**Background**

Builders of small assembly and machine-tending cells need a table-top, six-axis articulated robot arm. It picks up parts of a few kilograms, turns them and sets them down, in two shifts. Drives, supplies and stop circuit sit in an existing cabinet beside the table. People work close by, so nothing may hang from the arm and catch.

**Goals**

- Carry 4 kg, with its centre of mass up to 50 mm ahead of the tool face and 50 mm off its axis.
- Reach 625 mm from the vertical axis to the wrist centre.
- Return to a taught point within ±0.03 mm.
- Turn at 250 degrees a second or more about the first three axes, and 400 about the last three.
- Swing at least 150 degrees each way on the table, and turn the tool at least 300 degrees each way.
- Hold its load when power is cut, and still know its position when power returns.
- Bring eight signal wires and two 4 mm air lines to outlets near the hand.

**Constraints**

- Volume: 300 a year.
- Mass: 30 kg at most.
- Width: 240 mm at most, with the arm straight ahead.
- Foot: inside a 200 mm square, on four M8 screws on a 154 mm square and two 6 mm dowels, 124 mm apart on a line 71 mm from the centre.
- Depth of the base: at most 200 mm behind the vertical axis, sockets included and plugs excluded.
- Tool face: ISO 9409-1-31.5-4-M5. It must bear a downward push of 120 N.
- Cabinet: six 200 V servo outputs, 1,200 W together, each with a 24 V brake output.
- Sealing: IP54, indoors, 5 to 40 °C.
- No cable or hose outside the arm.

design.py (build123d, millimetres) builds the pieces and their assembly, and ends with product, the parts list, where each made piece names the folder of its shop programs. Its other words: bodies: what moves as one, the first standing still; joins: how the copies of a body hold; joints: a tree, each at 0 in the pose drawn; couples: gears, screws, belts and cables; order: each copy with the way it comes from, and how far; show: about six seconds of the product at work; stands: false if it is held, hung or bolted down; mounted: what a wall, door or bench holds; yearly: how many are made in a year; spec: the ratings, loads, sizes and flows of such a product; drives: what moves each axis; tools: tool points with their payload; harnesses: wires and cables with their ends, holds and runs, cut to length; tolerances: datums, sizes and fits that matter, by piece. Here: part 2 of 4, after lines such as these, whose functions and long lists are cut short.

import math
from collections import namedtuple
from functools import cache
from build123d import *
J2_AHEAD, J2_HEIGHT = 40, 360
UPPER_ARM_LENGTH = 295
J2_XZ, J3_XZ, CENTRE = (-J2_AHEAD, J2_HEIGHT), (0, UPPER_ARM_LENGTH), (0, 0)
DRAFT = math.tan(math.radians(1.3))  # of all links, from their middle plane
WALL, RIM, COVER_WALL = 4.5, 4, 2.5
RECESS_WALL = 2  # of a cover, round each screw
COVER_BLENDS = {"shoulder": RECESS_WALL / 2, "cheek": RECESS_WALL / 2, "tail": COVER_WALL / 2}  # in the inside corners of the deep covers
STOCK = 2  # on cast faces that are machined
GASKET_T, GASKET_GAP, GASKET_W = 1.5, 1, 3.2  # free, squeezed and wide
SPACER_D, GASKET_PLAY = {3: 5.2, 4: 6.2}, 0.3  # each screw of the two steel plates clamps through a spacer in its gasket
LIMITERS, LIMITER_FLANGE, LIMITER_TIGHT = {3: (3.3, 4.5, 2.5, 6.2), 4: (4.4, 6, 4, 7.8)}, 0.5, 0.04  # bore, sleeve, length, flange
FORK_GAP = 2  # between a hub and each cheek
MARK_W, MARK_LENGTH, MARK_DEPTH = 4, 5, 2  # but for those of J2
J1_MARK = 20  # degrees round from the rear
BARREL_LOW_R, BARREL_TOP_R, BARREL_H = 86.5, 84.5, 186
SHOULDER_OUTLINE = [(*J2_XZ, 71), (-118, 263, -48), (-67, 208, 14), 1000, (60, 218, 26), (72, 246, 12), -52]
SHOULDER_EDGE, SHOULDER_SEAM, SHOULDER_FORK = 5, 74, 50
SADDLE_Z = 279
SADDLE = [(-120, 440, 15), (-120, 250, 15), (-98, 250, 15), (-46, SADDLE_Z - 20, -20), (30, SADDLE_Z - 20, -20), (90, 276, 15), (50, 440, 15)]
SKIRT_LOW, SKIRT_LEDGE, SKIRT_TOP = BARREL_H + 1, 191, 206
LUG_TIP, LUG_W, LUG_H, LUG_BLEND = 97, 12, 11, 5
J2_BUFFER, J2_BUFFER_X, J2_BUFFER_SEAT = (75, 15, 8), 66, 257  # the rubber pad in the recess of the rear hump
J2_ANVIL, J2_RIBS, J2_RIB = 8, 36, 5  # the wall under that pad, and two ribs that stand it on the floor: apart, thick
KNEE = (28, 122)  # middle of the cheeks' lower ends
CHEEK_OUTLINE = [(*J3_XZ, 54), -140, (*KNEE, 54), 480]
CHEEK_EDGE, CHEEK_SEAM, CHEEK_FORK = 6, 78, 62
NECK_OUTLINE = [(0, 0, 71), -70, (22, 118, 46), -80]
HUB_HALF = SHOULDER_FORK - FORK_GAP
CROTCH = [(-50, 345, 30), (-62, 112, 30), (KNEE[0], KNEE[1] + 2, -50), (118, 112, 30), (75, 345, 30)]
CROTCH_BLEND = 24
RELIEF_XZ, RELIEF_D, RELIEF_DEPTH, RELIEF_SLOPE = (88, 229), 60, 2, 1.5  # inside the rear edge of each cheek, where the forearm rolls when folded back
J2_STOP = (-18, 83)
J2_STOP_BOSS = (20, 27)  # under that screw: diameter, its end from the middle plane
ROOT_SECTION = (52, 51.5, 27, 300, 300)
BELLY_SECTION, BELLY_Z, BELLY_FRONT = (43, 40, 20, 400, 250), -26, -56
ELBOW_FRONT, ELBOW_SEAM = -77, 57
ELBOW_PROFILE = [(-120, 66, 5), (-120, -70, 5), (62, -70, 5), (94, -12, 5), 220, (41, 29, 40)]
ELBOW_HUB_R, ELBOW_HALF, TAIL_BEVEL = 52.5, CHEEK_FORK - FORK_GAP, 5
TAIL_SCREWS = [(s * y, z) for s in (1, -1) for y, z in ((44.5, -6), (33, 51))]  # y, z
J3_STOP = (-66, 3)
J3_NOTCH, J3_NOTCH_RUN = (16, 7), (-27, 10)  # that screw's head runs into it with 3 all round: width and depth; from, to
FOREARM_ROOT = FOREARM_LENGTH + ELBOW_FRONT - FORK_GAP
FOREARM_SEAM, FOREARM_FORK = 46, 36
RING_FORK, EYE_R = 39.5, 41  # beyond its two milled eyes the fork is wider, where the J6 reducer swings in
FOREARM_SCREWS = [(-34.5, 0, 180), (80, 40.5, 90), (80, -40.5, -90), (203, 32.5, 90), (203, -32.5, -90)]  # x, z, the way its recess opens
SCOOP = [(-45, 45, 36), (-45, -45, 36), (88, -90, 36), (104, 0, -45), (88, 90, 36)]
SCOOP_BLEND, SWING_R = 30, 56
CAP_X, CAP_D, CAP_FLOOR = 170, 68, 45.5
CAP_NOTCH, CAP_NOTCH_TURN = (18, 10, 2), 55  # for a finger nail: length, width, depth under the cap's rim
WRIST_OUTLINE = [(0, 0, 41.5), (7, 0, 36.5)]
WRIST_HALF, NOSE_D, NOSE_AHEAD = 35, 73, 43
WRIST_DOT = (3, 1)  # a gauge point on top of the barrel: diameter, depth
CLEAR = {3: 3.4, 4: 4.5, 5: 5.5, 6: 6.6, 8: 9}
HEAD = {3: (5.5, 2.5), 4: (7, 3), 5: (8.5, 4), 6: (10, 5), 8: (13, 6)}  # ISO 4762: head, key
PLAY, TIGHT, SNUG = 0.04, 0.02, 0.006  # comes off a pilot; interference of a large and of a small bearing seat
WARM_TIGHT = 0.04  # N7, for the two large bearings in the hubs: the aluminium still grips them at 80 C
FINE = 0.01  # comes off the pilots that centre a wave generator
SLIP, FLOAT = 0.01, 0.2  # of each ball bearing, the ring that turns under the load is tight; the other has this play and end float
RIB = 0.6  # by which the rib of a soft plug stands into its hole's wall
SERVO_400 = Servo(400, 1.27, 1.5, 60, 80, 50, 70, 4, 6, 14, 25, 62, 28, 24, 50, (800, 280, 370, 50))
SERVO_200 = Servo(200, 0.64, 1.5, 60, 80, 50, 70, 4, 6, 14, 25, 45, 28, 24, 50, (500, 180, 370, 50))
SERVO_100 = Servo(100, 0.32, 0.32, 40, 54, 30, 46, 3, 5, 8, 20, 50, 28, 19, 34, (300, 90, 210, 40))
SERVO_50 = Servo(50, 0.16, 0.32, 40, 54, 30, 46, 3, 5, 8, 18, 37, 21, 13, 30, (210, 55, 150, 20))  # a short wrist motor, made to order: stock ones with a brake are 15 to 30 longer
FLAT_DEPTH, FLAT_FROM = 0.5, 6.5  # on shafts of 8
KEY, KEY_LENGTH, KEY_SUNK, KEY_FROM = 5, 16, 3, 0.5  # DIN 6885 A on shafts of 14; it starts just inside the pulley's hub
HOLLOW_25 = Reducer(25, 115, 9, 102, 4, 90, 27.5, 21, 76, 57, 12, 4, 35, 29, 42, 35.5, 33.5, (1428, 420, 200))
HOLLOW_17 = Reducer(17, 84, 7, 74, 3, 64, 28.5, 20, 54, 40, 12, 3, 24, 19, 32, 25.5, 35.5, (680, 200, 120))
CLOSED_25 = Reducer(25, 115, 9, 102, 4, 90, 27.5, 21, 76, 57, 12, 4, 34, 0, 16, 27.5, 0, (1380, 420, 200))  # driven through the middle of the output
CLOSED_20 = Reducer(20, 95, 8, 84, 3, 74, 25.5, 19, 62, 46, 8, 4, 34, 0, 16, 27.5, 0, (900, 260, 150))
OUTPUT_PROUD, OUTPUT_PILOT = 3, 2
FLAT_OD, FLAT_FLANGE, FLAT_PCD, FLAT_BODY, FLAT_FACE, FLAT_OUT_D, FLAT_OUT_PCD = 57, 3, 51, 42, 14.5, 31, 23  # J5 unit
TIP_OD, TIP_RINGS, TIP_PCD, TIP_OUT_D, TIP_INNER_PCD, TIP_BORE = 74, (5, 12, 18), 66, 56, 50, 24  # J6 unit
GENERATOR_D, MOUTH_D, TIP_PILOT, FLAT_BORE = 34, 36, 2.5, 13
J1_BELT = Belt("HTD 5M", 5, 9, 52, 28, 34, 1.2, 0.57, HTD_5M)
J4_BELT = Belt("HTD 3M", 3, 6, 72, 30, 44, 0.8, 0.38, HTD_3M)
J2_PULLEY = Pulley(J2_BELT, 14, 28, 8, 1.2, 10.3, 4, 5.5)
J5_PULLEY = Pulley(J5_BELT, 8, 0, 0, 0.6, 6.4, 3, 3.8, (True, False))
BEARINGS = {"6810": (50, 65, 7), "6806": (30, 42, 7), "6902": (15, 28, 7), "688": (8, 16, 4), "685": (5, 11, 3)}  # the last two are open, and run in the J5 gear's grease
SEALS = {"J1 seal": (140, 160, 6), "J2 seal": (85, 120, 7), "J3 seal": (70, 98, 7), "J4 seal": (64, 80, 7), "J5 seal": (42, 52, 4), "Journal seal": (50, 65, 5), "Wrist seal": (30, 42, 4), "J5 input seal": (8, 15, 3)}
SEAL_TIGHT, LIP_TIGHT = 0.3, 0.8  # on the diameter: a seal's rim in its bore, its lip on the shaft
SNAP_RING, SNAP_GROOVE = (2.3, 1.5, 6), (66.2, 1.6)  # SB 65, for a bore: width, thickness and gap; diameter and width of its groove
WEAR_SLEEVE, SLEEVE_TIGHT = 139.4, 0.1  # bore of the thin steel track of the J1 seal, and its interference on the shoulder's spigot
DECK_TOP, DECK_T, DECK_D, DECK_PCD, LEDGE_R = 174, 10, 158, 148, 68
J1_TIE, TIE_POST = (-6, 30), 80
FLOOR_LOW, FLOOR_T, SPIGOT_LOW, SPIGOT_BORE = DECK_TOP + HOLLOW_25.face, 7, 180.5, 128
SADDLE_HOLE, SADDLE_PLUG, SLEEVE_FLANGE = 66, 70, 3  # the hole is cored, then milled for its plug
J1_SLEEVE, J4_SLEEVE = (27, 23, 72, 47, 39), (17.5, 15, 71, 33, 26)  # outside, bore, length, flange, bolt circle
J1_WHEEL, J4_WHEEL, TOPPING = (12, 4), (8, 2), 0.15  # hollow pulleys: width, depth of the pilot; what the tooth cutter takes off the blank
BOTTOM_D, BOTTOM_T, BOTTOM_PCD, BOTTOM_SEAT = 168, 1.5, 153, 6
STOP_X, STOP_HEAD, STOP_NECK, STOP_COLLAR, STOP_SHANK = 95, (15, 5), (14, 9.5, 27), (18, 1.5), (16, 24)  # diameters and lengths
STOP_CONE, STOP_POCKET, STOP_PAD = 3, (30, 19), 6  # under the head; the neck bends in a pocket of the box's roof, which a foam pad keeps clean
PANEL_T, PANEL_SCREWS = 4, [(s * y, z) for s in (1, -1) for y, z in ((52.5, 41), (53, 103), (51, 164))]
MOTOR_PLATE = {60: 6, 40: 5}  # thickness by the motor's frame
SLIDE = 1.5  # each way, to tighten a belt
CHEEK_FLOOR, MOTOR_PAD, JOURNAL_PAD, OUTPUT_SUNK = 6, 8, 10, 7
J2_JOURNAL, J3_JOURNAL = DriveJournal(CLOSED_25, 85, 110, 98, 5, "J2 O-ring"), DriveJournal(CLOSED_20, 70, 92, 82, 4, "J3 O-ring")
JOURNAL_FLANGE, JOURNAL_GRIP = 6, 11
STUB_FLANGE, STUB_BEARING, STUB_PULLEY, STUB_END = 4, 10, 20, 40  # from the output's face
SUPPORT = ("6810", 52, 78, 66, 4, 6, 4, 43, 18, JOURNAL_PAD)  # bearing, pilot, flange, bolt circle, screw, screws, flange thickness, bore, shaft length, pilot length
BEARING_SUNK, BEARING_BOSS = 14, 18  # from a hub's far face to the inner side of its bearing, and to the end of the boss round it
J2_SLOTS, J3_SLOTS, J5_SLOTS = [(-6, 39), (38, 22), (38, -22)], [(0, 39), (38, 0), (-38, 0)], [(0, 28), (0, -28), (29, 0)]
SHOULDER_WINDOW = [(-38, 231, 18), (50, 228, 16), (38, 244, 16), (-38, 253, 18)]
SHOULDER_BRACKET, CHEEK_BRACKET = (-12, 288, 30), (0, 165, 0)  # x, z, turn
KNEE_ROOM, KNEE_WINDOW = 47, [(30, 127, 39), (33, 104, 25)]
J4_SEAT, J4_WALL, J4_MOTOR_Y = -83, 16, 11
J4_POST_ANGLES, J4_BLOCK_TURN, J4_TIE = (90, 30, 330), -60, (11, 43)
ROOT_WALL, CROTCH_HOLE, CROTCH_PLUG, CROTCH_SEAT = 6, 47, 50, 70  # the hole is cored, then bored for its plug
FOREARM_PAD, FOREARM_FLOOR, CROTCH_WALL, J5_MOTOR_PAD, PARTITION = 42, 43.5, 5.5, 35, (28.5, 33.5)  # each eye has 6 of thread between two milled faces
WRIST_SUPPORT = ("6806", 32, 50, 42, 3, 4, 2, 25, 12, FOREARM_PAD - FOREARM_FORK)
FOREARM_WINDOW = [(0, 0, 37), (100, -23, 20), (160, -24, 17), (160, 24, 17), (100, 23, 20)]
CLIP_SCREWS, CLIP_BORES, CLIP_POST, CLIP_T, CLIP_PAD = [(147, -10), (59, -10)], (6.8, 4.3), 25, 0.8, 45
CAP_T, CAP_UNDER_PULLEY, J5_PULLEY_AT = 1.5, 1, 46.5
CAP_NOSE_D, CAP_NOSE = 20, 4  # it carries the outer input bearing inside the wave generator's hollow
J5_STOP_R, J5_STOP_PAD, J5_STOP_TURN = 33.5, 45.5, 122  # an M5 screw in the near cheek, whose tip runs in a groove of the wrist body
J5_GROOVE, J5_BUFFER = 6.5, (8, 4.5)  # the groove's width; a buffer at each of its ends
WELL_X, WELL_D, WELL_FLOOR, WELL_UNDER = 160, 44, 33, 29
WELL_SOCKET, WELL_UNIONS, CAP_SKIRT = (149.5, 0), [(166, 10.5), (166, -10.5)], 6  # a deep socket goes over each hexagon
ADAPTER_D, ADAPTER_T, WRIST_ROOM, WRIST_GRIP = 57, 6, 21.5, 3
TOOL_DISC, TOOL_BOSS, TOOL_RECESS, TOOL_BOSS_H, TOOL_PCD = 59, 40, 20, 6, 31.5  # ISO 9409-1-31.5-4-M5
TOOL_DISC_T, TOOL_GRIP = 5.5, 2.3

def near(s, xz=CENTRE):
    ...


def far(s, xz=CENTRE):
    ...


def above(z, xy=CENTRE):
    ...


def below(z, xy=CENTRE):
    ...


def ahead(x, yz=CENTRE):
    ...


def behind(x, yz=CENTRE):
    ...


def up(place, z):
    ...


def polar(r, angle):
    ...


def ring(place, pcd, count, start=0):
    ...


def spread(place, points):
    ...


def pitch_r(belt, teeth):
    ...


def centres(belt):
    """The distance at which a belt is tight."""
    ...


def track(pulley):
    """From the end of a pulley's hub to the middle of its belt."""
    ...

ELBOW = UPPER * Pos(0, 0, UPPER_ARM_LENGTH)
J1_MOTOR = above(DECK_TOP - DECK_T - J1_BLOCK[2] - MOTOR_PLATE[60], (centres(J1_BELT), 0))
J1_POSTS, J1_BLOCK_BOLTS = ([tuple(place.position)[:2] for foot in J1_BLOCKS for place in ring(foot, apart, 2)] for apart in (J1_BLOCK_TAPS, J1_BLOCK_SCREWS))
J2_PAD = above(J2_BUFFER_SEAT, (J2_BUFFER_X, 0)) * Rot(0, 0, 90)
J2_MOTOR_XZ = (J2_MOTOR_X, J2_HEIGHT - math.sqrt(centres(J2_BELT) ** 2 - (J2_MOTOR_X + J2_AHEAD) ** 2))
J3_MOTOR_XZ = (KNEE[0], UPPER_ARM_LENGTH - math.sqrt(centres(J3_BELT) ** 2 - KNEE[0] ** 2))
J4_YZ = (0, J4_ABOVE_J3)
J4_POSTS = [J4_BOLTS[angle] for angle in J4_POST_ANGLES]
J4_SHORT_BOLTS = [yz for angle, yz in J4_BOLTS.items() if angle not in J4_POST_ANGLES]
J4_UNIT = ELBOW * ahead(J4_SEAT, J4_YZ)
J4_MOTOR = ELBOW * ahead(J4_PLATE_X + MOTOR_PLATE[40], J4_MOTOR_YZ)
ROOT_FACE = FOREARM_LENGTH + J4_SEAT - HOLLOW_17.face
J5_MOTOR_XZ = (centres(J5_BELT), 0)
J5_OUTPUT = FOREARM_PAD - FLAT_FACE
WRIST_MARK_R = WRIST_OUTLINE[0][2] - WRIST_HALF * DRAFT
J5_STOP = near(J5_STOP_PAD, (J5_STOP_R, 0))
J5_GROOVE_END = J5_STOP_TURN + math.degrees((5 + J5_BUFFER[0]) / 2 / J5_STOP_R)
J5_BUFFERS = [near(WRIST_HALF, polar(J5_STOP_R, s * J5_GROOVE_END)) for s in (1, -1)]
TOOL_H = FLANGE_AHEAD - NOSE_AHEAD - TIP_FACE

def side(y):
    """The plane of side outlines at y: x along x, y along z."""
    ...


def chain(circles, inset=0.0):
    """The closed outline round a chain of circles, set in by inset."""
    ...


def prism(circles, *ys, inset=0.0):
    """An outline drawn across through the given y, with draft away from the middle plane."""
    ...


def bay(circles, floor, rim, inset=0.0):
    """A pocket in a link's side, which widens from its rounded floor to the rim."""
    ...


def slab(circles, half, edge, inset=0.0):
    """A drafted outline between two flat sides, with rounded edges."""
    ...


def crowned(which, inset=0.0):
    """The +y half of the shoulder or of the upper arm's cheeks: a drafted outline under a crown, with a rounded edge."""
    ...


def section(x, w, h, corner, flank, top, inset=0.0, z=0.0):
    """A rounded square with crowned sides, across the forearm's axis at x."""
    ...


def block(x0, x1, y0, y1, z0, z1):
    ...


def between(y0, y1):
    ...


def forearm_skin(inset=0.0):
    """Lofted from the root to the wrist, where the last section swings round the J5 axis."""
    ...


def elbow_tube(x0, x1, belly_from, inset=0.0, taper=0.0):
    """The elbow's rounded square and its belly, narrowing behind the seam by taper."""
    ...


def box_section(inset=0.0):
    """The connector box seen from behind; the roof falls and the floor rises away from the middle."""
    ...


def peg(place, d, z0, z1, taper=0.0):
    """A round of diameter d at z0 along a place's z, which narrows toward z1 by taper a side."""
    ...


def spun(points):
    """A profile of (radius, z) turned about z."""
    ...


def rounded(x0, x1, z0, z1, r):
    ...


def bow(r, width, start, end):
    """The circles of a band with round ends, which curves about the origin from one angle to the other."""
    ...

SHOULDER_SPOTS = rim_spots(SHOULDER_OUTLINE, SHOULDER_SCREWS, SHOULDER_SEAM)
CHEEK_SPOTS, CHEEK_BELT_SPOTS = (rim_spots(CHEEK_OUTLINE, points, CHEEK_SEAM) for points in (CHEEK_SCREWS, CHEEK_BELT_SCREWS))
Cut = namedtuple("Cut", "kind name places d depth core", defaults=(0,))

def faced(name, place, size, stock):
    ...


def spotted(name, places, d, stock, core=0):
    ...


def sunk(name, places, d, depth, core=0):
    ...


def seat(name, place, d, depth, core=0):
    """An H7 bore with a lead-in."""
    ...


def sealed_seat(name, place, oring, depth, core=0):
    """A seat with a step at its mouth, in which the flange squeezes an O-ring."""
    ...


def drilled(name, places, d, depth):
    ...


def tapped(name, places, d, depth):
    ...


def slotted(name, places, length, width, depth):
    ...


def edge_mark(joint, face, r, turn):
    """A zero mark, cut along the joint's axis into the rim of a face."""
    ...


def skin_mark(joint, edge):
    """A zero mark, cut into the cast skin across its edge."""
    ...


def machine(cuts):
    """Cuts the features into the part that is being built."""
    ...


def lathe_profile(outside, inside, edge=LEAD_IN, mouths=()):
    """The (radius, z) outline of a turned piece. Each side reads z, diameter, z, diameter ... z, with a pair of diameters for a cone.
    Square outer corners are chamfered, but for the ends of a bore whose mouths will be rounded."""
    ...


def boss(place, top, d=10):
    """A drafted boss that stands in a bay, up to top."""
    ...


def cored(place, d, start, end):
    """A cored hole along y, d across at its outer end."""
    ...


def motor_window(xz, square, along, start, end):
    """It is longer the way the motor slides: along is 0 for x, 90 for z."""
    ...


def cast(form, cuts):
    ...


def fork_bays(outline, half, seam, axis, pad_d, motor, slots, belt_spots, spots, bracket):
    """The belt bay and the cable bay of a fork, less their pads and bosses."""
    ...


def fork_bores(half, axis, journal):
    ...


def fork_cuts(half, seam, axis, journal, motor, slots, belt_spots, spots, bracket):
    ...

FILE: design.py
@cache
def shoulder_form():
    half, rim = SHOULDER_FORK, SHOULDER_SEAM + STOCK
    shell = prism(SHOULDER_OUTLINE, -rim - 5, 0, rim + 5)
    collar = spun([(0, SKIRT_LOW), (BARREL_TOP_R, SKIRT_LOW), (BARREL_TOP_R, SKIRT_TOP - 6), (BARREL_TOP_R - 14, SKIRT_TOP + 18), (0, SKIRT_TOP + 18)])
    skirt = spun([(0, 170), (BARREL_TOP_R, 170), (BARREL_TOP_R, SKIRT_LEDGE - 0.8), (SHOULDER_SEAM - 2, SKIRT_LEDGE - 0.2), (0, SKIRT_LEDGE - 0.2)])
    skirt &= prism(rounded(-110, 110, SPIGOT_LOW - 2 * STOCK, 220, 3), -95, 0, 95)
    root = lambda s: (-math.sqrt((BARREL_TOP_R + LUG_BLEND - 0.2) ** 2 - (LUG_W / 2 + LUG_BLEND) ** 2), s * (LUG_W / 2 + LUG_BLEND), -LUG_BLEND)
    tip = lambda s: (1.5 - LUG_TIP - 0.5, s * (LUG_W / 2 - 1.5), 1.5)
    lug = prism([(3 - LUG_TIP, SKIRT_LOW + LUG_H - 3, 3), (3 - LUG_TIP, SKIRT_LOW - 1, 3), (-76, SKIRT_LOW - 1, 3), (-76, SKIRT_TOP - 3, 3)], -20, 0, 20)
    lug &= Solid.extrude(Face(chain([tip(1), tip(-1), root(-1), (-78, -18, 2), (-78, 18, 2), root(1)])), (0, 0, SKIRT_TOP + 5))
    bays = fork_bays(SHOULDER_OUTLINE, half, SHOULDER_SEAM, J2_XZ, J2_JOURNAL.flange - 1, J2_MOTOR_XZ, J2_SLOTS, SHOULDER_SPOTS, SHOULDER_SPOTS, SHOULDER_BRACKET)
    plug_seat = peg(above(SADDLE_Z), SADDLE_PLUG + 2 * RIM, -14, 3)
    body = (shell.fuse(collar) & between(-rim, rim)).fuse(skirt, lug, plug_seat).cut(*bays)
    gap = slab(SADDLE, half, 8).fuse(*fork_bores(half, J2_XZ, J2_JOURNAL))
    floor = FLOOR_LOW + FLOOR_T + 2.6
    room = (prism(SHOULDER_OUTLINE, -half, 0, half, inset=WALL + 0.5) & block(-99, 99, -99, 99, floor, SADDLE_Z)).cut(prism(SADDLE, -60, 0, 60, inset=-WALL))
    front, ceiling = J2_BUFFER_X - J2_BUFFER[1] / 2, J2_BUFFER_SEAT - J2_ANVIL
    anvil = prism([(front - 14, ceiling + 13, 4), (front - 2, ceiling + 4, 4), (99, ceiling + 4, 4), (99, ceiling + 13, 4)], -60, 60, inset=-60 * DRAFT)
    room = room.cut(anvil, *(block(front, 99, y - J2_RIB / 2, y + J2_RIB / 2, floor - 1, J2_BUFFER_SEAT) for y in (J2_RIBS / 2, -J2_RIBS / 2)))
    room = room.fuse(motor_window(J2_MOTOR_XZ, 60, 90, half - 5, half + 20), prism(SHOULDER_WINDOW, half - 5, half + 20, inset=-1))
    under = peg(above(FLOOR_LOW - OUTPUT_PILOT - STOCK), SPIGOT_BORE - 2 * STOCK, 0, -40) & prism(rounded(-110, 110, 155, 220, 3), -95, 0, 95)
    return body, [gap.fuse(room, peg(above(SADDLE_Z), SADDLE_HOLE, -10, 5)), under]


def shoulder_cuts():
    rims = [faced("cover face", at(SHOULDER_SEAM, (-12, SKIRT_LEDGE + 125)), (210, 250), STOCK + 4) for at in (far, near)]
    recess, floor = FLOOR_LOW - OUTPUT_PILOT, FLOOR_LOW + FLOOR_T
    return [
        *rims,
        *fork_cuts(SHOULDER_FORK, SHOULDER_SEAM, J2_XZ, J2_JOURNAL, J2_MOTOR_XZ, J2_SLOTS, SHOULDER_SPOTS, SHOULDER_SPOTS, SHOULDER_BRACKET),
        skin_mark("J2", ahead(SHOULDER_FORK * DRAFT - J2_AHEAD - SHOULDER_OUTLINE[0][2], (-SHOULDER_FORK, J2_HEIGHT))),
        faced("end of the seal spigot", below(SPIGOT_LOW), (2 * BARREL_TOP_R + 4,) * 2, 3 * STOCK),
        Cut("spigot", "seat of the wear sleeve", [below(SPIGOT_LOW)], 2 * LUG_TIP + 4, SKIRT_LOW - SPIGOT_LOW, WEAR_SLEEVE + SLEEVE_TIGHT),
        edge_mark("J1", below(SKIRT_LOW), BARREL_TOP_R, -J1_MARK),
        sunk("room for the J1 reducer", [below(SPIGOT_LOW)], SPIGOT_BORE, recess - SPIGOT_LOW),
        seat("J1 output", below(recess), HOLLOW_25.out_d, OUTPUT_PILOT),
        sunk("cable sleeve", [below(FLOOR_LOW)], J1_SLEEVE[0] + 0.2, FLOOR_T + 3),
        drilled("J1 output screws", ring(below(FLOOR_LOW), HOLLOW_25.out_pcd, HOLLOW_25.out_n), CLEAR[4], FLOOR_T + 3),
        tapped("cable sleeve screws", ring(below(FLOOR_LOW), J1_SLEEVE[4], 2, 90), 3, FLOOR_T + 4),
        sunk("hole of the saddle plug", [above(SADDLE_Z + 2)], SADDLE_PLUG, 9, SADDLE_HOLE),
        spotted("seats of the J1 output screws", [above(floor)], SADDLE_HOLE - 1, 3, J1_SLEEVE[0]),
        slotted("seat of the J2 buffer", [up(J2_PAD, 5)], J2_BUFFER[0] + 1, J2_BUFFER[1] + 1, 5),
    ]


def make_shoulder():
    return cast(shoulder_form(), shoulder_cuts())


def hub_bores(half, unit):
    """The cored holes of a hub: the reducer's stepped bore on the near side, the bearing's on the far side."""
    ledge = half + FORK_GAP - OUTPUT_SUNK - unit.face
    return [cored(near(0), unit.od - 2 * STOCK - 1, ledge + STOCK, half + 18), peg(near(0), unit.body - 2 * STOCK, 2, ledge + 5), cored(far(0), 55, 10, half + 18)]


def hub_cuts(half, unit, seal):
    """The seats of reducer and support bearing are bored in line from the near side. The bearing lies between a shoulder and a snap ring; each seal stops on a shoulder."""
    ledge, (_, outer, width), (_, seal_d, seal_w) = half + FORK_GAP - OUTPUT_SUNK - unit.face, BEARINGS["6810"], SEALS[seal]
    inside, lip = near(BEARING_BOSS - half), BEARING_BOSS - BEARING_SUNK
    return [
        seat("support side seal", far(half), *SEALS["Journal seal"][1:], 54),
        sunk("bearing shoulder", [far(half - SEALS["Journal seal"][2])], outer - 4, 3, 54),
        seat("drive side seal", near(half), seal_d, seal_w, unit.body),
        sunk("room for the reducer's flange", [near(half - seal_w)], unit.od + 1, half - seal_w - ledge, unit.body - 2 * STOCK),
        seat("reducer", near(ledge), unit.body, 14.5, unit.body - 2 * STOCK),
        Cut("back", "end of the bearing's boss", [up(inside, 2 * STOCK)], 78, 2 * STOCK, 54),
        seat("support bearing", inside, outer - WARM_TIGHT, lip + width, 54),
        Cut("groove", "snap ring", [up(inside, SNAP_GROOVE[1] - lip)], *SNAP_GROOVE, outer),
        tapped("reducer screws", ring(near(ledge), unit.pcd, 12), unit.screw, 9.5),
    ]


@cache
def upper_arm_form():
    half, rim = CHEEK_FORK, CHEEK_SEAM + STOCK
    bays = fork_bays(CHEEK_OUTLINE, half, CHEEK_SEAM, J3_XZ, J3_JOURNAL.flange + 8, J3_MOTOR_XZ, J3_SLOTS, CHEEK_BELT_SPOTS, CHEEK_SPOTS, CHEEK_BRACKET)
    notch, floor = [(x, UPPER_ARM_LENGTH + z, r) for x, z, r in bow(math.hypot(*J3_STOP), J3_NOTCH[0], *J3_NOTCH_RUN)], half + J3_NOTCH[1]
    body = prism(CHEEK_OUTLINE, -rim, 0, rim).fuse(slab(NECK_OUTLINE, HUB_HALF, 2)).cut(bays[0], bays[1].cut(prism(notch, half, floor + WALL, inset=-6)))
    reliefs = [peg(at(half, RELIEF_XZ), RELIEF_D, RELIEF_DEPTH, -1, -RELIEF_SLOPE) for at in (near, far)]
    gap = slab(CROTCH, half, CROTCH_BLEND).fuse(*fork_bores(half, J3_XZ, J3_JOURNAL), prism(notch, half - 15, floor, inset=-1.5), *reliefs)
    room = slab(NECK_OUTLINE, HUB_HALF, 9, inset=WALL + 0.5).cut(peg(near(0), 134, 8.5, 60), peg(far(0), 76, HUB_HALF - BEARING_BOSS - STOCK, 60), peg(far(0, J2_STOP), *J2_STOP_BOSS, 60))
    room = room.fuse(peg(far(0, KNEE), 2 * KNEE_ROOM, -half, half), prism(KNEE_WINDOW, half - 5, half + 20, inset=-1.5),
                     motor_window(J3_MOTOR_XZ, 60, 90, half - 5, half + 20), *hub_bores(HUB_HALF, CLOSED_25))
    return body, [gap, room]


def upper_arm_cuts():
    return [
        *(faced("cover face", at(CHEEK_SEAM, (15, 208)), (146, 290), STOCK + 4) for at in (far, near)),
        *fork_cuts(CHEEK_FORK, CHEEK_SEAM, J3_XZ, J3_JOURNAL, J3_MOTOR_XZ, J3_SLOTS, CHEEK_BELT_SPOTS, CHEEK_SPOTS, CHEEK_BRACKET),
        *hub_cuts(HUB_HALF, CLOSED_25, "J2 seal"),
        skin_mark("J2", ahead(HUB_HALF * DRAFT - NECK_OUTLINE[0][2], (-HUB_HALF, 0))),
        skin_mark("J3", ahead(-ELBOW_HUB_R, (-CHEEK_FORK, UPPER_ARM_LENGTH))),
        tapped("J2 stop", [far(HUB_HALF, J2_STOP)], 8, 14),
        slotted("stub of the gate", [near(24, (0, -NECK_OUTLINE[0][2] - 10.5))], 40, 22, 48),
    ]


def make_upper_arm():
    return cast(upper_arm_form(), upper_arm_cuts())


@cache
def elbow_form():
    back, wall_x = ELBOW_SEAM + STOCK + 1, J4_SEAT + J4_WALL
    tube, belly = elbow_tube(J4_SEAT - 6, back + 2, BELLY_FRONT - 5)
    belly &= slab(rounded(BELLY_FRONT, 90, -90, 40, 12), BELLY_SECTION[0] + 1, 9)
    body = tube.fuse(belly) & prism(rounded(J4_SEAT - STOCK - 1, back, -90, 90, 3), -70, 0, 70) & prism(ELBOW_PROFILE, -70, 0, 70)
    hubs = [peg(at(0), 2 * ELBOW_HUB_R, ELBOW_HALF + STOCK, 15, -DRAFT) for at in (near, far)]
    body = body.fuse(*hubs, peg(far(0, J3_STOP), 15, ELBOW_HALF + STOCK, 40, -DRAFT))
    tube, belly = elbow_tube(wall_x + STOCK, back + 30, BELLY_FRONT + WALL, WALL)
    roof = prism([(-120, 66, 8), (-120, -80, 8), (back + 20, -80, 8), (back + 20, 48, 8), (41, 29, 40)], -70, 0, 70, inset=WALL)
    room = (tube.fuse(belly) & roof).fuse(peg(far(0), 2 * (ELBOW_HUB_R - WALL), 20, ELBOW_HALF - WALL))
    room = room.cut(peg(near(0), 104, 23, 70), peg(far(0), 76, ELBOW_HALF - BEARING_BOSS - STOCK, 70), peg(far(0, J3_STOP), 17, 40, 70), *(peg(behind(ELBOW_SEAM, (1.05 * y, z + (z > 0) * 2)), 14, -16, 40) for y, z in TAIL_SCREWS))
    nose = peg(ahead(0, J4_YZ), HOLLOW_17.body - 2 * STOCK, 60, 110) & prism(rounded(-105, 0, -90, 90, 3), -70, 0, 70)
    return body, [room.fuse(nose, *hub_bores(ELBOW_HALF, CLOSED_20))]


def elbow_cuts():
    unit, face = HOLLOW_17, ahead(J4_SEAT, J4_YZ)
    return [
        faced("cover face", behind(ELBOW_SEAM), (112, 140), STOCK + 4),
        tapped("cover screws", [behind(ELBOW_SEAM, yz) for yz in TAIL_SCREWS], 3, 6.4),  # blind: they end short of the J3 seal's bore
        faced("J4 reducer face", face, (112, 112), STOCK + 4),
        Cut("spigot", "spigot inside the forearm", [face], 140, ELBOW_FRONT - J4_SEAT, unit.od),
        *sealed_seat("J4 reducer", face, "J4 O-ring", J4_WALL + STOCK + 1, unit.body - 2 * STOCK),
        Cut("back", "seat of the motor block", [up(face, -J4_WALL)], unit.pcd + 8, 11, unit.body),
        tapped("J4 reducer screws", [ahead(J4_SEAT, yz) for yz in J4_SHORT_BOLTS], 3, 10.5),
        drilled("screws of the motor block", [ahead(J4_SEAT, yz) for yz in J4_POSTS], CLEAR[3], J4_WALL + 1),
        faced("near hub", near(ELBOW_HALF), (112, 112), STOCK + 1),
        faced("far hub and boss of the J3 stop", far(ELBOW_HALF, (-10, 0)), (132, 112), STOCK + 1),
        *hub_cuts(ELBOW_HALF, CLOSED_20, "J3 seal"),
        edge_mark("J3", near(ELBOW_HALF), ELBOW_HUB_R, 180),
        edge_mark("J4", ahead(ELBOW_FRONT, J4_YZ), ROOT_SECTION[1], 90),
        tapped("J3 stop", [far(ELBOW_HALF, J3_STOP)], 6, 14),
    ]


def make_elbow_housing():
    return cast(elbow_form(), elbow_cuts())


def forearm_gap(half, outset=0.0):
    """The fork's gap: the scoops above and below, and the circle that the wrist swings through."""
    swing = [(0, 0, SWING_R), (-30, 0, 40)]
    return slab(SCOOP, half - 0.2, SCOOP_BLEND, -outset).fuse(slab(swing, half, 2, -outset))


@cache
def forearm_form():
    rim, top, cheeks = FOREARM_SEAM + STOCK, FOREARM_SEAM + 20, forearm_gap(FOREARM_FLOOR - CROTCH_WALL, CROTCH_WALL)
    root = Solid.make_loft([section(x, *ROOT_SECTION, 0.5) for x in (FOREARM_ROOT - 1, FOREARM_ROOT + 6)], ruled=True) & prism(rounded(0, FOREARM_ROOT + STOCK + 0.8, -90, 90, 3), -70, 0, 70)
    belt_side = bay(FOREARM_WINDOW, -PARTITION[1], -FOREARM_SEAM).cut(cheeks).cut(
        *(boss(place, J5_MOTOR_PAD + STOCK, 10) for place in spread(near(0, J5_MOTOR_XZ), J5_SLOTS)), *(boss(near(0, spot[:2]), top, 8) for spot in FOREARM_SCREWS[:3]),
        boss(near(0, (J5_STOP_R, 0)), J5_STOP_PAD + STOCK))
    cable_side = bay(FOREARM_WINDOW, PARTITION[1], FOREARM_SEAM).cut(cheeks).cut(*(boss(far(0, spot[:2]), top, 8) for spot in FOREARM_SCREWS[:3]), boss(far(0, CLIP_SCREWS[1]), CLIP_PAD + STOCK))
    body = (forearm_skin().fuse(root) & between(-rim, rim)).cut(belt_side, cable_side)
    eyes = [cored(at(0), d - 2 * STOCK, FOREARM_FORK - 5, rim + 5) for at, d in ((near, FLAT_BODY), (far, WRIST_SUPPORT[1]))]
    room = (forearm_skin(WALL) & block(CROTCH_SEAT + WALL, ROOT_FACE - ROOT_WALL - 2.6, -PARTITION[0], FOREARM_PAD, -99, 99)).cut(cheeks)
    room = room.cut(peg(above(WELL_UNDER, (WELL_X, 0)), WELL_D + 2 * WALL, 0, 40), peg(above(CAP_FLOOR - RIM, (CAP_X, 0)), CAP_D + 2 * WALL, 0, 20),
                    *(boss(far(0, spot[:2]), top, 14) for spot in FOREARM_SCREWS[1:3]))
    access = [peg(ahead(CROTCH_SEAT), CROTCH_HOLE, -10, 5), peg(ahead(CROTCH_SEAT), CROTCH_HOLE + 7, 0, 30)]
    gap = forearm_gap(RING_FORK).cut(*(peg(at(0), 2 * EYE_R, FOREARM_FORK - STOCK, FOREARM_SEAM) for at in (near, far)))
    gap = gap.fuse(*access, *eyes).fuse(room, motor_window(J5_MOTOR_XZ, 40, 0, 20, 45))
    limits = prism(rounded(0, FOREARM_ROOT + 25, -90, 75, 3), -70, 0, 70)
    socket = peg(behind(ROOT_FACE + OUTPUT_PILOT + STOCK), SEALS["J4 seal"][1] - 2 * STOCK, 0, 60) & limits
    well = peg(above(WELL_FLOOR + STOCK, (WELL_X, 0)), WELL_D - 2 * STOCK, 0, 60) & limits
    return body, [gap, socket, well]


def forearm_cuts():
    unit, (_, seal_d, seal_w) = HOLLOW_17, SEALS["J4 seal"]
    flange, pcd, screw, count = WRIST_SUPPORT[2:6]
    shoulder, through = ROOT_FACE + OUTPUT_PILOT, FOREARM_PAD - FOREARM_FORK + STOCK + 1.5
    feet = spread(near(J5_MOTOR_PAD, J5_MOTOR_XZ), J5_SLOTS)
    return [
        *(faced("cover face", at(FOREARM_SEAM, (86, 0)), (264, 110), STOCK + 4) for at in (far, near)),
        spotted("support journal pad", [far(FOREARM_PAD)], flange + 1, STOCK + 1),
        *sealed_seat("support journal", far(FOREARM_PAD), "Wrist O-ring", through),
        tapped("support journal screws", ring(far(FOREARM_PAD), pcd, count, 45), screw, through),
        spotted("seat of the cable clip", [far(CLIP_PAD, CLIP_SCREWS[1])], 14, STOCK),
        tapped("cable clip", [far(CLIP_PAD, CLIP_SCREWS[1])], 4, 8),
        tapped("far cover screws", [far(FOREARM_SEAM, spot[:2]) for spot in FOREARM_SCREWS], 3, 6.4),
        spotted("J5 reducer pad", [near(FOREARM_PAD)], FLAT_OD + 1, J5_STOP_PAD + STOCK - FOREARM_PAD),
        *sealed_seat("J5 reducer", near(FOREARM_PAD), "J5 O-ring", through),
        tapped("J5 reducer screws", ring(near(FOREARM_PAD), FLAT_PCD, 6), 3, through),
        spotted("motor plate pads", feet, 12, STOCK + 1),
        tapped("motor plate screws", feet, 3, 8),
        tapped("post of the cable clip", [near(PARTITION[1], CLIP_SCREWS[0])], 4, 7),
        tapped("near cover screws", [near(FOREARM_SEAM, spot[:2]) for spot in FOREARM_SCREWS], 3, 6.4),
        spotted("seat of the J5 stop", [J5_STOP], 12, STOCK + 1),
        tapped("J5 stop", [J5_STOP], 5, J5_STOP_PAD - FOREARM_FORK + STOCK + 2),
        faced("root", behind(FOREARM_ROOT), (110, 110), STOCK + 4),
        sunk("room for the J4 reducer's flange", [behind(FOREARM_ROOT)], unit.od + 2, FOREARM_ROOT - shoulder - seal_w, seal_d - 2 * STOCK),
        edge_mark("J4", behind(FOREARM_ROOT), ROOT_SECTION[1], -90),
        seat("J4 seal", behind(shoulder + seal_w), seal_d, seal_w),
        seat("J4 output", behind(shoulder), unit.out_d, OUTPUT_PILOT),
        drilled("cable sleeve", [behind(ROOT_FACE)], J4_SLEEVE[0] + 0.5, ROOT_WALL + 3),
        drilled("J4 output screws", ring(behind(ROOT_FACE), unit.out_pcd, unit.out_n), CLEAR[3], ROOT_WALL + 3),
        tapped("cable sleeve screws", ring(behind(ROOT_FACE), J4_SLEEVE[4], 2, 90), 3, ROOT_WALL + 4),
        Cut("plunge", "seats of the J4 output screws", [ahead(ROOT_FACE - ROOT_WALL - 3)], CROTCH_HOLE - 1, 3),
        Cut("plunge", "hole of the crotch plug", [ahead(CROTCH_SEAT - 1)], CROTCH_PLUG, 11),
        Cut("flanks", "inner faces of the eyes", [ahead(-EYE_R - 1) * Rot(0, 0, 90)], (2 * EYE_R + 2, 2 * FOREARM_FORK), 2 * EYE_R + 2),
        spotted("seat of the cap", [above(CAP_FLOOR, (CAP_X, 0))], CAP_D, 8),
        slotted("notch to lift the cap", [above(CAP_FLOOR + 7, (CAP_X, 0)) * Rot(0, 0, CAP_NOTCH_TURN) * Pos(CAP_D / 2 + 2, 0)], *CAP_NOTCH[:2], CAP_NOTCH[2] + 7),
        skin_mark("J5", above(WRIST_MARK_R, (0, FOREARM_FORK)) * Rot(0, 0, 90)),
        sunk("user outlet well", [above(CAP_FLOOR, (WELL_X, 0))], WELL_D, CAP_FLOOR - WELL_FLOOR),
        tapped("user socket", [above(WELL_FLOOR, WELL_SOCKET)], 12, 6),
        tapped("air unions", spread(above(WELL_FLOOR), WELL_UNIONS), 10, 6),
    ]


def make_forearm():
    return cast(forearm_form(), forearm_cuts())

@cache
def wrist_form():
    half = WRIST_HALF + STOCK
    limits = lambda x: prism(rounded(-x, 70, -60, 60, 3), -half, 0, half)
    body = slab(WRIST_OUTLINE, half, 4).fuse(peg(ahead(0), NOSE_D, 10, 60) & limits(NOSE_AHEAD + STOCK + 1)).cut(peg(near(0), FLAT_BODY - 2, half + 1, J5_OUTPUT + 3, 2 * DRAFT))
    face = ADAPTER_T - NOSE_AHEAD
    square = block(face, face + SERVO_50.stator + 2, -WRIST_ROOM, WRIST_ROOM, -WRIST_ROOM, WRIST_ROOM) & peg(ahead(0), ADAPTER_D - 0.5, -10, 60)
    mouth = peg(ahead(0), ADAPTER_D - 2 * STOCK, NOSE_AHEAD - 9, 90) & limits(NOSE_AHEAD + 25)
    hollow = slab(WRIST_OUTLINE, WRIST_ROOM + 4, 9, WALL) & block(face + 7, 60, -60, 60, -60, 60)
    return body, [square.fuse(mouth, hollow, cored(far(0), 33, 10, WRIST_HALF + 15))]


def wrist_cuts():
    nose, (_, outer, width), (_, seal_d, seal_w) = ahead(-NOSE_AHEAD), BEARINGS["6806"], SEALS["J5 seal"]
    shoulder = FOREARM_FORK - WRIST_SUPPORT[8]
    return [
        *(faced("side", at(WRIST_HALF), (96, 88), STOCK + 1) for at in (near, far)),
        seat("drive side seal", near(WRIST_HALF), seal_d, seal_w),
        sunk("room for the J5 reducer", [near(WRIST_HALF - seal_w)], FLAT_BODY + 2, WRIST_HALF - seal_w - J5_OUTPUT - 1.5),
        seat("J5 output", near(J5_OUTPUT + 1.5), FLAT_OUT_D, 1.5),
        seat("inner input bearing", near(J5_OUTPUT), BEARINGS["685"][1] + SLIP, BEARINGS["685"][2]),
        sunk("relief under the bearing", [near(J5_OUTPUT - BEARINGS["685"][2])], 9, 0.5),  # blind: its floor shuts the grease room
        drilled("J5 output screws", ring(near(J5_OUTPUT), FLAT_OUT_PCD, 6), CLEAR[3], 6),
        Cut("bow", "groove of the J5 stop", [near(WRIST_HALF)], (J5_STOP_R, J5_GROOVE, -J5_GROOVE_END, J5_GROOVE_END), J5_BUFFER[1]),
        Cut("plunge", "seats of the J5 buffers", J5_BUFFERS, *J5_BUFFER),
        seat("bearing and seal", far(WRIST_HALF), outer - TIGHT, WRIST_HALF - shoulder, 32),
        sunk("bearing shoulder", [far(shoulder)], outer - 4, 8, 32),
        Cut("plunge", "heads of the J5 output screws", ring(far(-14), FLAT_OUT_PCD, 6), 6, J5_OUTPUT - WRIST_GRIP - 14),
        faced("J6 reducer face", nose, (NOSE_D + 4,) * 2, STOCK + 4),
        *sealed_seat("motor adapter", nose, "J6 O-ring", ADAPTER_T + 5, 40),
        tapped("J6 reducer screws", ring(nose, TIP_PCD, 8, 22.5), 3, 8),  # half a pitch round, clear of the zero mark and the corners of the motor's room
        edge_mark("J5", far(WRIST_HALF), WRIST_MARK_R, -90),
        edge_mark("J6", nose, NOSE_D / 2, 90),  # a gauge with two pins reaches over the reducer to the flange
        drilled("gauge point", [above(WRIST_OUTLINE[0][2])], *WRIST_DOT),
    ]


def make_wrist_body():
    return cast(wrist_form(), wrist_cuts())


# ================================================================ moulded covers
# A shell is its outer body and the room inside it, both reaching past the parting, and any skirt that stands beyond the parting.
Shell = namedtuple("Shell", "outer room parting skirt", defaults=(None,))
SIDES = {"shoulder": (SHOULDER_SEAM, SHOULDER_SPOTS, SHOULDER_SPOTS, 4), "cheek": (CHEEK_SEAM, CHEEK_SPOTS, CHEEK_BELT_SPOTS, 4), "forearm": (FOREARM_SEAM, FOREARM_SCREWS, FOREARM_SCREWS, 3)}


def side_skin(which, inset=0.0):
    if which == "forearm":
        return forearm_skin(inset) & prism(rounded(-70, FOREARM_ROOT + 0.9, -90, 90, 6), 42, 70, inset=inset)
    return crowned(which, inset)


def sharp_edges(body, least):
    """The outside edges at which a body's skin turns by more than least degrees, each with its two faces."""
    sides, sharp = {}, {}
    for face in body.faces():
        for edge in face.edges():
            sides.setdefault(edge, []).append(face)
    for edge, faces in sides.items():
        if len(faces) == 2:
            a, b = (face.normal_at(edge @ 0.5) for face in faces)
            if a.get_angle(b) > least and a.cross(b).dot(edge % 0.5) > 0:
                sharp[edge] = faces
    return sharp


def blended(room, parting, radius):
    """A cover's room with its edges rounded, which leaves a fillet in each inside corner of the cover."""
    room = (room & beyond(up(parting, -1.5))).solid()
    mouth = room.faces().sort_by(Axis(parting))[0].edges()
    return room.fillet(radius, [edge for edge in sharp_edges(room, 20) if edge not in mouth])


def screwed_shell(outer, room, parting, places, screw, open_by, blend):
    """A shell with a recess at each screw, open toward x of its place by open_by."""
    def recess(place, r, z0):
        outline = lambda z: chain([(0, 0, r + z * DRAFT), (open_by, 0, r + open_by / 8 + z * DRAFT)]).moved(up(place, z))
        return Solid.make_loft([outline(z0), outline(50)], ruled=True) if open_by else peg(place, 2 * (r + z0 * DRAFT), z0, 50, -DRAFT)

    r, (_, sleeve, length, _) = HEAD[screw][0] / 2 + 0.6, LIMITERS[screw]
    outer = outer.cut(*(recess(place, r, length) for place in places)).cut(*(peg(place, sleeve - LIMITER_TIGHT, -1, 6) for place in places))
    room = room.cut(*(recess(place, r + RECESS_WALL, -2) for place in places))
    return Shell(outer, blended(room, parting, blend) if blend else room, parting)


@cache
def side_shell(which, way):
    seam, spots, belt_spots, screw = SIDES[which]
    places = [far(seam, (x, z)) * Rot(0, 0, -turn) for x, z, turn in (spots if way == "far" else belt_spots)]
    shell = screwed_shell(side_skin(which), side_skin(which, COVER_WALL), far(seam + GASKET_GAP), places, screw, 12, COVER_BLENDS.get(which))
    if way == "far":
        return shell
    return Shell(shell.outer.mirror(Plane.XZ), shell.room.mirror(Plane.XZ), near(seam + GASKET_GAP))


@cache
def tail_skin(inset=0.0):
    tube, belly = elbow_tube(ELBOW_SEAM - 3, 110, ELBOW_SEAM - 2, inset, DRAFT)
    edge = ROOT_SECTION[0] - TAIL_BEVEL - inset / 2
    rows = [Pos(min(0, edge - abs(y)), 0) * (side(y) * chain(ELBOW_PROFILE, inset + abs(y) * DRAFT)) for y in (-60, -edge, 0, edge, 60)]
    return tube.fuse(belly) & Solid.make_loft(rows, ruled=True)


def tail_shell():
    parting = behind(ELBOW_SEAM + GASKET_GAP)
    room = blended(tail_skin(COVER_WALL), parting, COVER_BLENDS["tail"])  # not at the screw recesses, where more plastic would sink the skin
    return screwed_shell(tail_skin(), room, parting, [behind(ELBOW_SEAM, yz) for yz in TAIL_SCREWS], 3, 0, None)


def cap_shell():
    """A soft cap, lifted at the notch in its seat to use the outlets. Its ribbed skirt grips the well, off centre, so that it can't turn."""
    parting, r = above(CAP_FLOOR, (CAP_X, 0)), WELL_D / 2
    crown = lambda inset: peg(behind(CAP_X, (0, ROOT_SECTION[1] - 240)), 2 * (240 - inset), -50, 50)
    skin = lambda inset: peg(parting, CAP_D - 0.6 - 2 * inset, -3, 10, DRAFT) & crown(inset)
    skirt = spun([(r - 1.6, -CAP_SKIRT), (r - 0.5, -CAP_SKIRT), (r + RIB, 2 - CAP_SKIRT), (r - 0.1, 4 - CAP_SKIRT), (r + 0.1, 8), (r - 1.9, 8)]).moved(above(CAP_FLOOR, (WELL_X, 0)))
    return Shell(skin(0), skin(2.4).cut(skirt), parting, skirt.cut(beyond(up(parting, 0.5))))


def beyond(parting):
    return block(-600, 600, -600, 600, 0, 200).moved(parting)


def moulded(shell):
    with BuildPart() as cover:
        add(shell.outer)
        add(beyond(shell.parting), mode=Mode.INTERSECT)
        add(shell.room, mode=Mode.SUBTRACT)
        if shell.skirt:
            add(shell.skirt)
    return cover.part


def make_shoulder_belt_cover():
    return moulded(side_shell("shoulder", "near"))


def make_shoulder_cable_cover():
    return moulded(side_shell("shoulder", "far"))


def make_upper_arm_belt_cover():
    return moulded(side_shell("cheek", "near"))


def make_upper_arm_cable_cover():
    return moulded(side_shell("cheek", "far"))


def make_forearm_belt_cover():
    return moulded(side_shell("forearm", "near"))


def make_forearm_cable_cover():
    return moulded(side_shell("forearm", "far"))


def make_elbow_cover():
    return moulded(tail_shell())


def make_forearm_cap():
    return moulded(cap_shell())


def gasket(outer, inner, screws=(), hole=0):
    """A band with an ear round each screw (x, y, the way out), so that no screw hole leads inside."""
    def outward(x, y, turn, r):
        return Solid.extrude(Face(chain([(0, 0, r), (20, 0, r)])), (0, 0, GASKET_T)).moved(Pos(x, y) * Rot(0, 0, turn))

    with BuildPart() as sheet:
        extrude(Face(outer), amount=GASKET_T, dir=(0, 0, 1))
        opening = Solid.extrude(Face(inner), (0, 0, GASKET_T))
        for x, y, turn in screws:
            opening -= outward(x, y, turn, hole / 2 + GASKET_W)
            add(peg(Pos(x, y), hole, 0, GASKET_T), mode=Mode.SUBTRACT)
        add(opening.solids().sort_by(SortBy.VOLUME)[-1], mode=Mode.SUBTRACT)
    return sheet.part


def rim_of(body, parting):
    """The outline of a body at a parting, laid flat."""
    return (body.moved(parting.inverse()) & Face.make_rect(1200, 1200)).face().outer_wire()


def side_gasket(which, spots):
    seam, _, _, screw = SIDES[which]
    if which == "forearm":
        outer = rim_of(side_skin(which), far(seam + GASKET_GAP))
        inner = outer.offset_2d(-GASKET_W)
    else:
        outer, inner = (chain(SHOULDER_OUTLINE if which == "shoulder" else CHEEK_OUTLINE, seam * DRAFT + inset) for inset in (0, GASKET_W))
    return gasket(outer, inner, spots, LIMITERS[screw][1] + GASKET_PLAY)


def make_shoulder_gasket():
    return side_gasket("shoulder", SHOULDER_SPOTS)


def make_upper_arm_belt_gasket():
    return side_gasket("cheek", CHEEK_BELT_SPOTS)


def make_upper_arm_cable_gasket():
    return side_gasket("cheek", CHEEK_SPOTS)


def make_forearm_gasket():
    return side_gasket("forearm", FOREARM_SCREWS)


def make_elbow_gasket():
    screws = [(y, z, math.degrees(math.atan2(z, y))) for y, z in TAIL_SCREWS]
    return gasket(*(rim_of(tail_skin(inset), behind(ELBOW_SEAM + GASKET_GAP)) for inset in (0, GASKET_W)), screws, LIMITERS[3][1] + GASKET_PLAY)


def make_box_gasket():
    return gasket(box_section(0.1).outer_wire(), box_section(4).outer_wire(), [(y, z, 0 if y > 0 else 180) for y, z in PANEL_SCREWS], SPACER_D[4] + GASKET_PLAY)


def make_bottom_gasket():
    screws = [(*polar(BOTTOM_PCD / 2, turn), turn) for turn in range(45, 360, 90)]
    return gasket(Wire.make_circle(BOTTOM_D / 2), Wire.make_circle(BOTTOM_D / 2 - GASKET_W), screws, SPACER_D[3] + GASKET_PLAY)


def make_j2_buffer():
    with BuildPart() as pad:
        with BuildSketch():
            SlotOverall(*J2_BUFFER[:2])
        extrude(amount=J2_BUFFER[2])
    return pad.part


def make_j1_stop_pad():
    with BuildPart() as pad:
        with BuildSketch():
            SlotOverall(*(size + SEAL_TIGHT for size in STOP_POCKET))
            Circle(sum(STOP_NECK[:2]) / 4, mode=Mode.SUBTRACT)
        extrude(amount=STOP_PAD)
    return pad.part


# ================================================================ turned pieces but for the tool flange
# Each *_plan gives the steps of the outside and of the bore (z, diameter, z ...) and what the mill cuts afterwards.
# A bore that cables pass has mouths: the radii at its low and its high end.
Turned = namedtuple("Turned", "outside inside cuts mouths", defaults=((),))


def turned(plan):
    with BuildPart() as piece:
        with BuildSketch(Plane.XZ) as profile:
            Polygon(*lathe_profile(plan.outside, plan.inside, mouths=plan.mouths), align=None)
            for radius, z in zip(plan.mouths, plan.inside[::2]):
                fillet(profile.vertices().sort_by_distance((plan.inside[1] / 2, z))[0], radius)
        revolve(axis=Axis.Z)
        machine(plan.cuts)
    return piece.part


def deck_plan():
    unit, top = HOLLOW_25, above(DECK_T)
    return Turned([0, DECK_D - 3 * PLAY, DECK_T], [0, unit.body, DECK_T], [
        drilled("screws into the base", ring(top, DECK_PCD, 8, 22.5), CLEAR[5], DECK_T + 1),
        tapped("reducer screws", ring(top, unit.pcd, 12), unit.screw, DECK_T + 2),
        tapped("motor blocks", spread(top, J1_BLOCK_BOLTS), 4, DECK_T + 2)])


def make_j1_deck():
    return turned(deck_plan())


def drive_journal_plan(journal):
    """From the reducer's output face outward, through the cheek."""
    unit, pad, (_, outer, width) = journal.unit, OUTPUT_SUNK + JOURNAL_PAD, BEARINGS["6902"]
    top, shoulder = pad + JOURNAL_FLANGE, STUB_BEARING + width + FLOAT
    return Turned([-OUTPUT_PILOT, journal.spigot - 2 * PLAY, pad, journal.flange, top],
                  [-OUTPUT_PILOT, unit.out_d, 0, unit.shaft + 2, STUB_BEARING, outer + SLIP, shoulder, outer - 4, shoulder + 2, outer + 3, top], [
        Cut("plunge", "heads of the output screws", ring(above(top), unit.out_pcd, unit.out_n), 8, top - JOURNAL_GRIP),
        drilled("output screws", ring(above(JOURNAL_GRIP), unit.out_pcd, unit.out_n), CLEAR[unit.out_screw], JOURNAL_GRIP + 0.5),
        drilled("screws into the cheek", ring(above(top), journal.pcd, 8, 22.5), CLEAR[journal.screw], JOURNAL_FLANGE + 1)])


def make_j2_drive_journal():
    return turned(drive_journal_plan(J2_JOURNAL))


def make_j3_drive_journal():
    return turned(drive_journal_plan(J3_JOURNAL))


def support_plan(sizes):
    """A hollow journal for the cables; it has no shoulder, so its bearing finds its own place. z = 0 is the cheek's inner face."""
    bearing, pilot, flange, pcd, screw, count, thick, bore, shaft, pad = sizes
    return Turned([-shaft, BEARINGS[bearing][0] - SLIP, 0, pilot - PLAY, pad, flange, pad + thick], [-shaft, bore, pad + thick],
                  [drilled("screws into the cheek", ring(above(pad + thick), pcd, count), CLEAR[screw], thick + 1)], ((BEARINGS[bearing][0] - bore) / 2 - 1, thick))


def make_support_journal():
    return turned(support_plan(SUPPORT))


def make_wrist_journal():
    return turned(support_plan(WRIST_SUPPORT))


def input_shaft_plan():
    unit, (bore, _, width) = CLOSED_25, BEARINGS["6902"]
    keyway = behind(J2_PULLEY.bore / 2, (0, STUB_PULLEY + KEY_FROM + KEY_LENGTH / 2)) * Rot(0, 0, 90)
    return Turned([-3, unit.in_d - PLAY / 2, 0, unit.shaft, STUB_FLANGE, bore + 3, STUB_BEARING, bore + TIGHT / 2, STUB_PULLEY, J2_PULLEY.bore, STUB_END], [-3, 0, STUB_END], [
        drilled("screws into the wave generator", ring(below(0), unit.in_pcd, 6), CLEAR[3], STUB_FLANGE + 1),
        slotted("keyway DIN 6885", [keyway], KEY_LENGTH, KEY, KEY_SUNK)])


def make_input_shaft():
    return turned(input_shaft_plan())


def wrist_shaft_plan():
    """From the J5 output face outward."""
    pulley = J5_PULLEY_AT - J5_OUTPUT
    end = pulley + 2 * track(J5_PULLEY)
    flat = behind(4, (0, end - 3))
    return Turned([-BEARINGS["685"][2], 5 + SNUG, 0, 6.8, 1, FLAT_BORE - 1, 5.5, 10 + TIGHT, FLAT_FACE - CAP_NOSE, 8 + SNUG, end], [-BEARINGS["685"][2], 0, end], [slotted("flat for the set screw", [flat], 16, 7, FLAT_DEPTH)])


def make_j5_input_shaft():
    return turned(wrist_shaft_plan())


def bearing_cap_plan():
    """From the J5 reducer's flange outward. The bearing goes in from one side of a web, the input seal from the other."""
    (_, outer, width), (_, seal_d, seal_w), nose = BEARINGS["688"], SEALS["J5 input seal"], -FLAT_FLANGE - CAP_NOSE
    return Turned([nose, CAP_NOSE_D, -FLAT_FLANGE, MOUTH_D - FINE, 0, FLAT_OD, CAP_T], [nose, outer + SLIP, nose + width + FLOAT, outer - 3, CAP_UNDER_PULLEY - seal_w, seal_d, CAP_UNDER_PULLEY, outer + 8, CAP_T],
                  [drilled("reducer screws", ring(above(CAP_T), FLAT_PCD, 6), CLEAR[3], CAP_T + 0.5)])


def make_j5_bearing_cap():
    return turned(bearing_cap_plan())


def adapter_plan():
    """From the J6 motor's face forward."""
    return Turned([0, ADAPTER_D - PLAY, ADAPTER_T, MOUTH_D - FINE, ADAPTER_T + TIP_PILOT], [0, SERVO_50.pilot, ADAPTER_T + TIP_PILOT], [
        tapped("motor screws", ring(above(ADAPTER_T), SERVO_50.pcd, 4, 45), 3, ADAPTER_T + 1),
        drilled("screws into the reducer", ring(above(ADAPTER_T), TIP_INNER_PCD, 4), CLEAR[3], ADAPTER_T + 1)])


def make_j6_motor_adapter():
    return turned(adapter_plan())


def tool_flange_plan():
    """ISO 9409-1-31.5-4-M5, from the J6 output face forward. It shuts the reducer's grease room, so recess, pin hole and threads are blind."""
    disc, face = above(TOOL_DISC_T), above(TOOL_H)
    return Turned([-OUTPUT_PILOT, TIP_BORE - PLAY / 2, 0, TOOL_DISC, TOOL_DISC_T, TOOL_BOSS + 3, TOOL_H - TOOL_BOSS_H, TOOL_BOSS, TOOL_H], [-OUTPUT_PILOT, 0, TOOL_H], [
        seat("tool recess 20 H7", face, TOOL_RECESS, TOOL_BOSS_H),
        sunk("room for the wave generator's screw", [below(-OUTPUT_PILOT)], 12, OUTPUT_PILOT + 1),
        Cut("plunge", "screw heads", ring(disc, TIP_INNER_PCD, 8, 22.5), 6, TOOL_DISC_T - TOOL_GRIP),
        drilled("screws into the output", ring(above(TOOL_GRIP), TIP_INNER_PCD, 8, 22.5), CLEAR[3], TOOL_GRIP + 0.7),
        edge_mark("J6", disc, TOOL_DISC / 2, 90)._replace(depth=MARK_DEPTH),
        tapped("tool screws", ring(face, TOOL_PCD, 4), 5, 7.5),
        Cut("ream", "tool pin 5 H7", ring(face, TOOL_PCD, 1, 225), 5, TOOL_BOSS_H)])


def make_tool_flange():
    return turned(tool_flange_plan())


def sleeve_plan(sizes):
    outside, bore, length, flange, pcd = sizes
    return Turned([-length, outside, 0, flange, SLEEVE_FLANGE], [-length, bore, SLEEVE_FLANGE], [drilled("screws", ring(above(SLEEVE_FLANGE), pcd, 2, 90), CLEAR[3], SLEEVE_FLANGE + 1)],
                  ((outside - bore) / 4, SLEEVE_FLANGE))


def make_j1_cable_sleeve():
    return turned(sleeve_plan(J1_SLEEVE))


def make_j4_cable_sleeve():
    return turned(sleeve_plan(J4_SLEEVE))


def hollow_pulley_plan(belt, unit, sizes):
    (width, pilot), r = sizes, pitch_r(belt, belt.driven) - belt.land
    return Turned([0, round(2 * (r + TOPPING), 1), width], [0, unit.bore, width - pilot, unit.in_d, width], [
        drilled("screws into the input shaft", ring(above(width - pilot), unit.in_pcd, 6), CLEAR[3], width - pilot + 0.3),
        Cut("teeth", f"{belt.kind} teeth", [above(width)], (belt, belt.driven), width + 0.2)])


def make_j1_hollow_pulley():
    return turned(hollow_pulley_plan(J1_BELT, HOLLOW_25, J1_WHEEL))


def make_j4_hollow_pulley():
    return turned(hollow_pulley_plan(J4_BELT, HOLLOW_17, J4_WHEEL))


def stop_plan():
    """From its seat in the pocket. A bent pin is drawn out by its head."""
    (shank, deep), (collar, low), (root, waist, neck), (head, high) = STOP_SHANK, STOP_COLLAR, STOP_NECK, STOP_HEAD
    top = low + neck + STOP_CONE + high
    return Turned([-deep, shank + 2 * TIGHT, 0, collar, low, (root, waist), low + neck, (waist, head), top - high, head, top], [-deep, 0, top], [])


def make_j1_stop():
    return turned(stop_plan())


# ================================================================ plates, blocks and sheet pieces
Plate = namedtuple("Plate", "sketch thick cuts")


def plate(plan):
    with BuildPart() as piece:
        extrude(plan.sketch, amount=plan.thick, dir=(0, 0, 1))
        machine(plan.cuts)
    return piece.part


def motor_plate_plan(servo, outline, slots, screw, along, taps=()):
    """A motor's plate: it slides in its slots to tighten the belt."""
    thick = MOTOR_PLATE[servo.square]
    with BuildSketch() as blank:
        add(Face(chain(outline)))
        Circle(servo.pilot / 2 + 0.1, mode=Mode.SUBTRACT)
        with Locations(*slots):
            SlotCenterToCenter(2 * SLIDE, screw + 0.6, rotation=along, mode=Mode.SUBTRACT)
    posts = [tapped("tie post", spread(above(thick), taps), 4, thick + 2)] if taps else []
    return Plate(blank.sketch, thick, [tapped("motor screws", ring(above(thick), servo.pcd, 4, 45), servo.screw, thick + 2), *posts])


def on_motor(face, point):
    """Where a point of the product lies on a motor's face."""
    return tuple((face.inverse() * point).position)[:2]


J1_SLOTS = [on_motor(J1_MOTOR, above(0, xy)) for xy in J1_POSTS]
J4_SLOTS = [on_motor(J4_MOTOR, ELBOW * ahead(0, yz)) for yz in J4_POSTS]


def j1_plate_plan():
    axis = -centres(J1_BELT)
    half = [(22, 22, 8), (*J1_SLOTS[1], 7), (axis - 6, 30, 7)]
    return motor_plate_plan(SERVO_400, [*half, (axis, 0, -19), *((x, -y, r) for x, y, r in half[::-1])], J1_SLOTS, 4, 0, [on_motor(J1_MOTOR, above(0, J1_TIE))])


def j2_plate_plan():
    return motor_plate_plan(SERVO_400, [(-21, -21, 9), (*J2_SLOTS[2], 7.5), (*J2_SLOTS[1], 7.5), (*J2_SLOTS[0], 7.5), (-21, 21, 9)], J2_SLOTS, 4, 90)


def j3_plate_plan():
    return motor_plate_plan(SERVO_200, [(-21, -21, 9), (21, -21, 9), (*J3_SLOTS[1], 7), (22, 22, 9), (*J3_SLOTS[0], 7.5), (-22, 22, 9), (*J3_SLOTS[2], 7)], J3_SLOTS, 4, 90)


def j4_plate_plan():
    axis = on_motor(J4_MOTOR, J4_UNIT)
    outline = [(15, 15, 6), (-15, 15, 6), (-14, -32, 5), (*axis, -11), (-14, -70, 5), *((*slot, 6) for slot in J4_SLOTS)]
    return motor_plate_plan(SERVO_100, outline, J4_SLOTS, 3, 90, [on_motor(J4_MOTOR, ELBOW * ahead(0, J4_TIE))])


def j5_plate_plan():
    return motor_plate_plan(SERVO_50, [(-14, -14, 6.5), (*J5_SLOTS[1], 6), (15, -15, 6), (*J5_SLOTS[2], 6), (15, 15, 6), (*J5_SLOTS[0], 6), (-14, 14, 6.5)], J5_SLOTS, 3, 0)


def make_j1_motor_plate():
    return plate(j1_plate_plan())


def make_j2_motor_plate():
    return plate(j2_plate_plan())


def make_j3_motor_plate():
    return plate(j3_plate_plan())


def make_j4_motor_plate():
    return plate(j4_plate_plan())


def make_j5_motor_plate():
    return plate(j5_plate_plan())
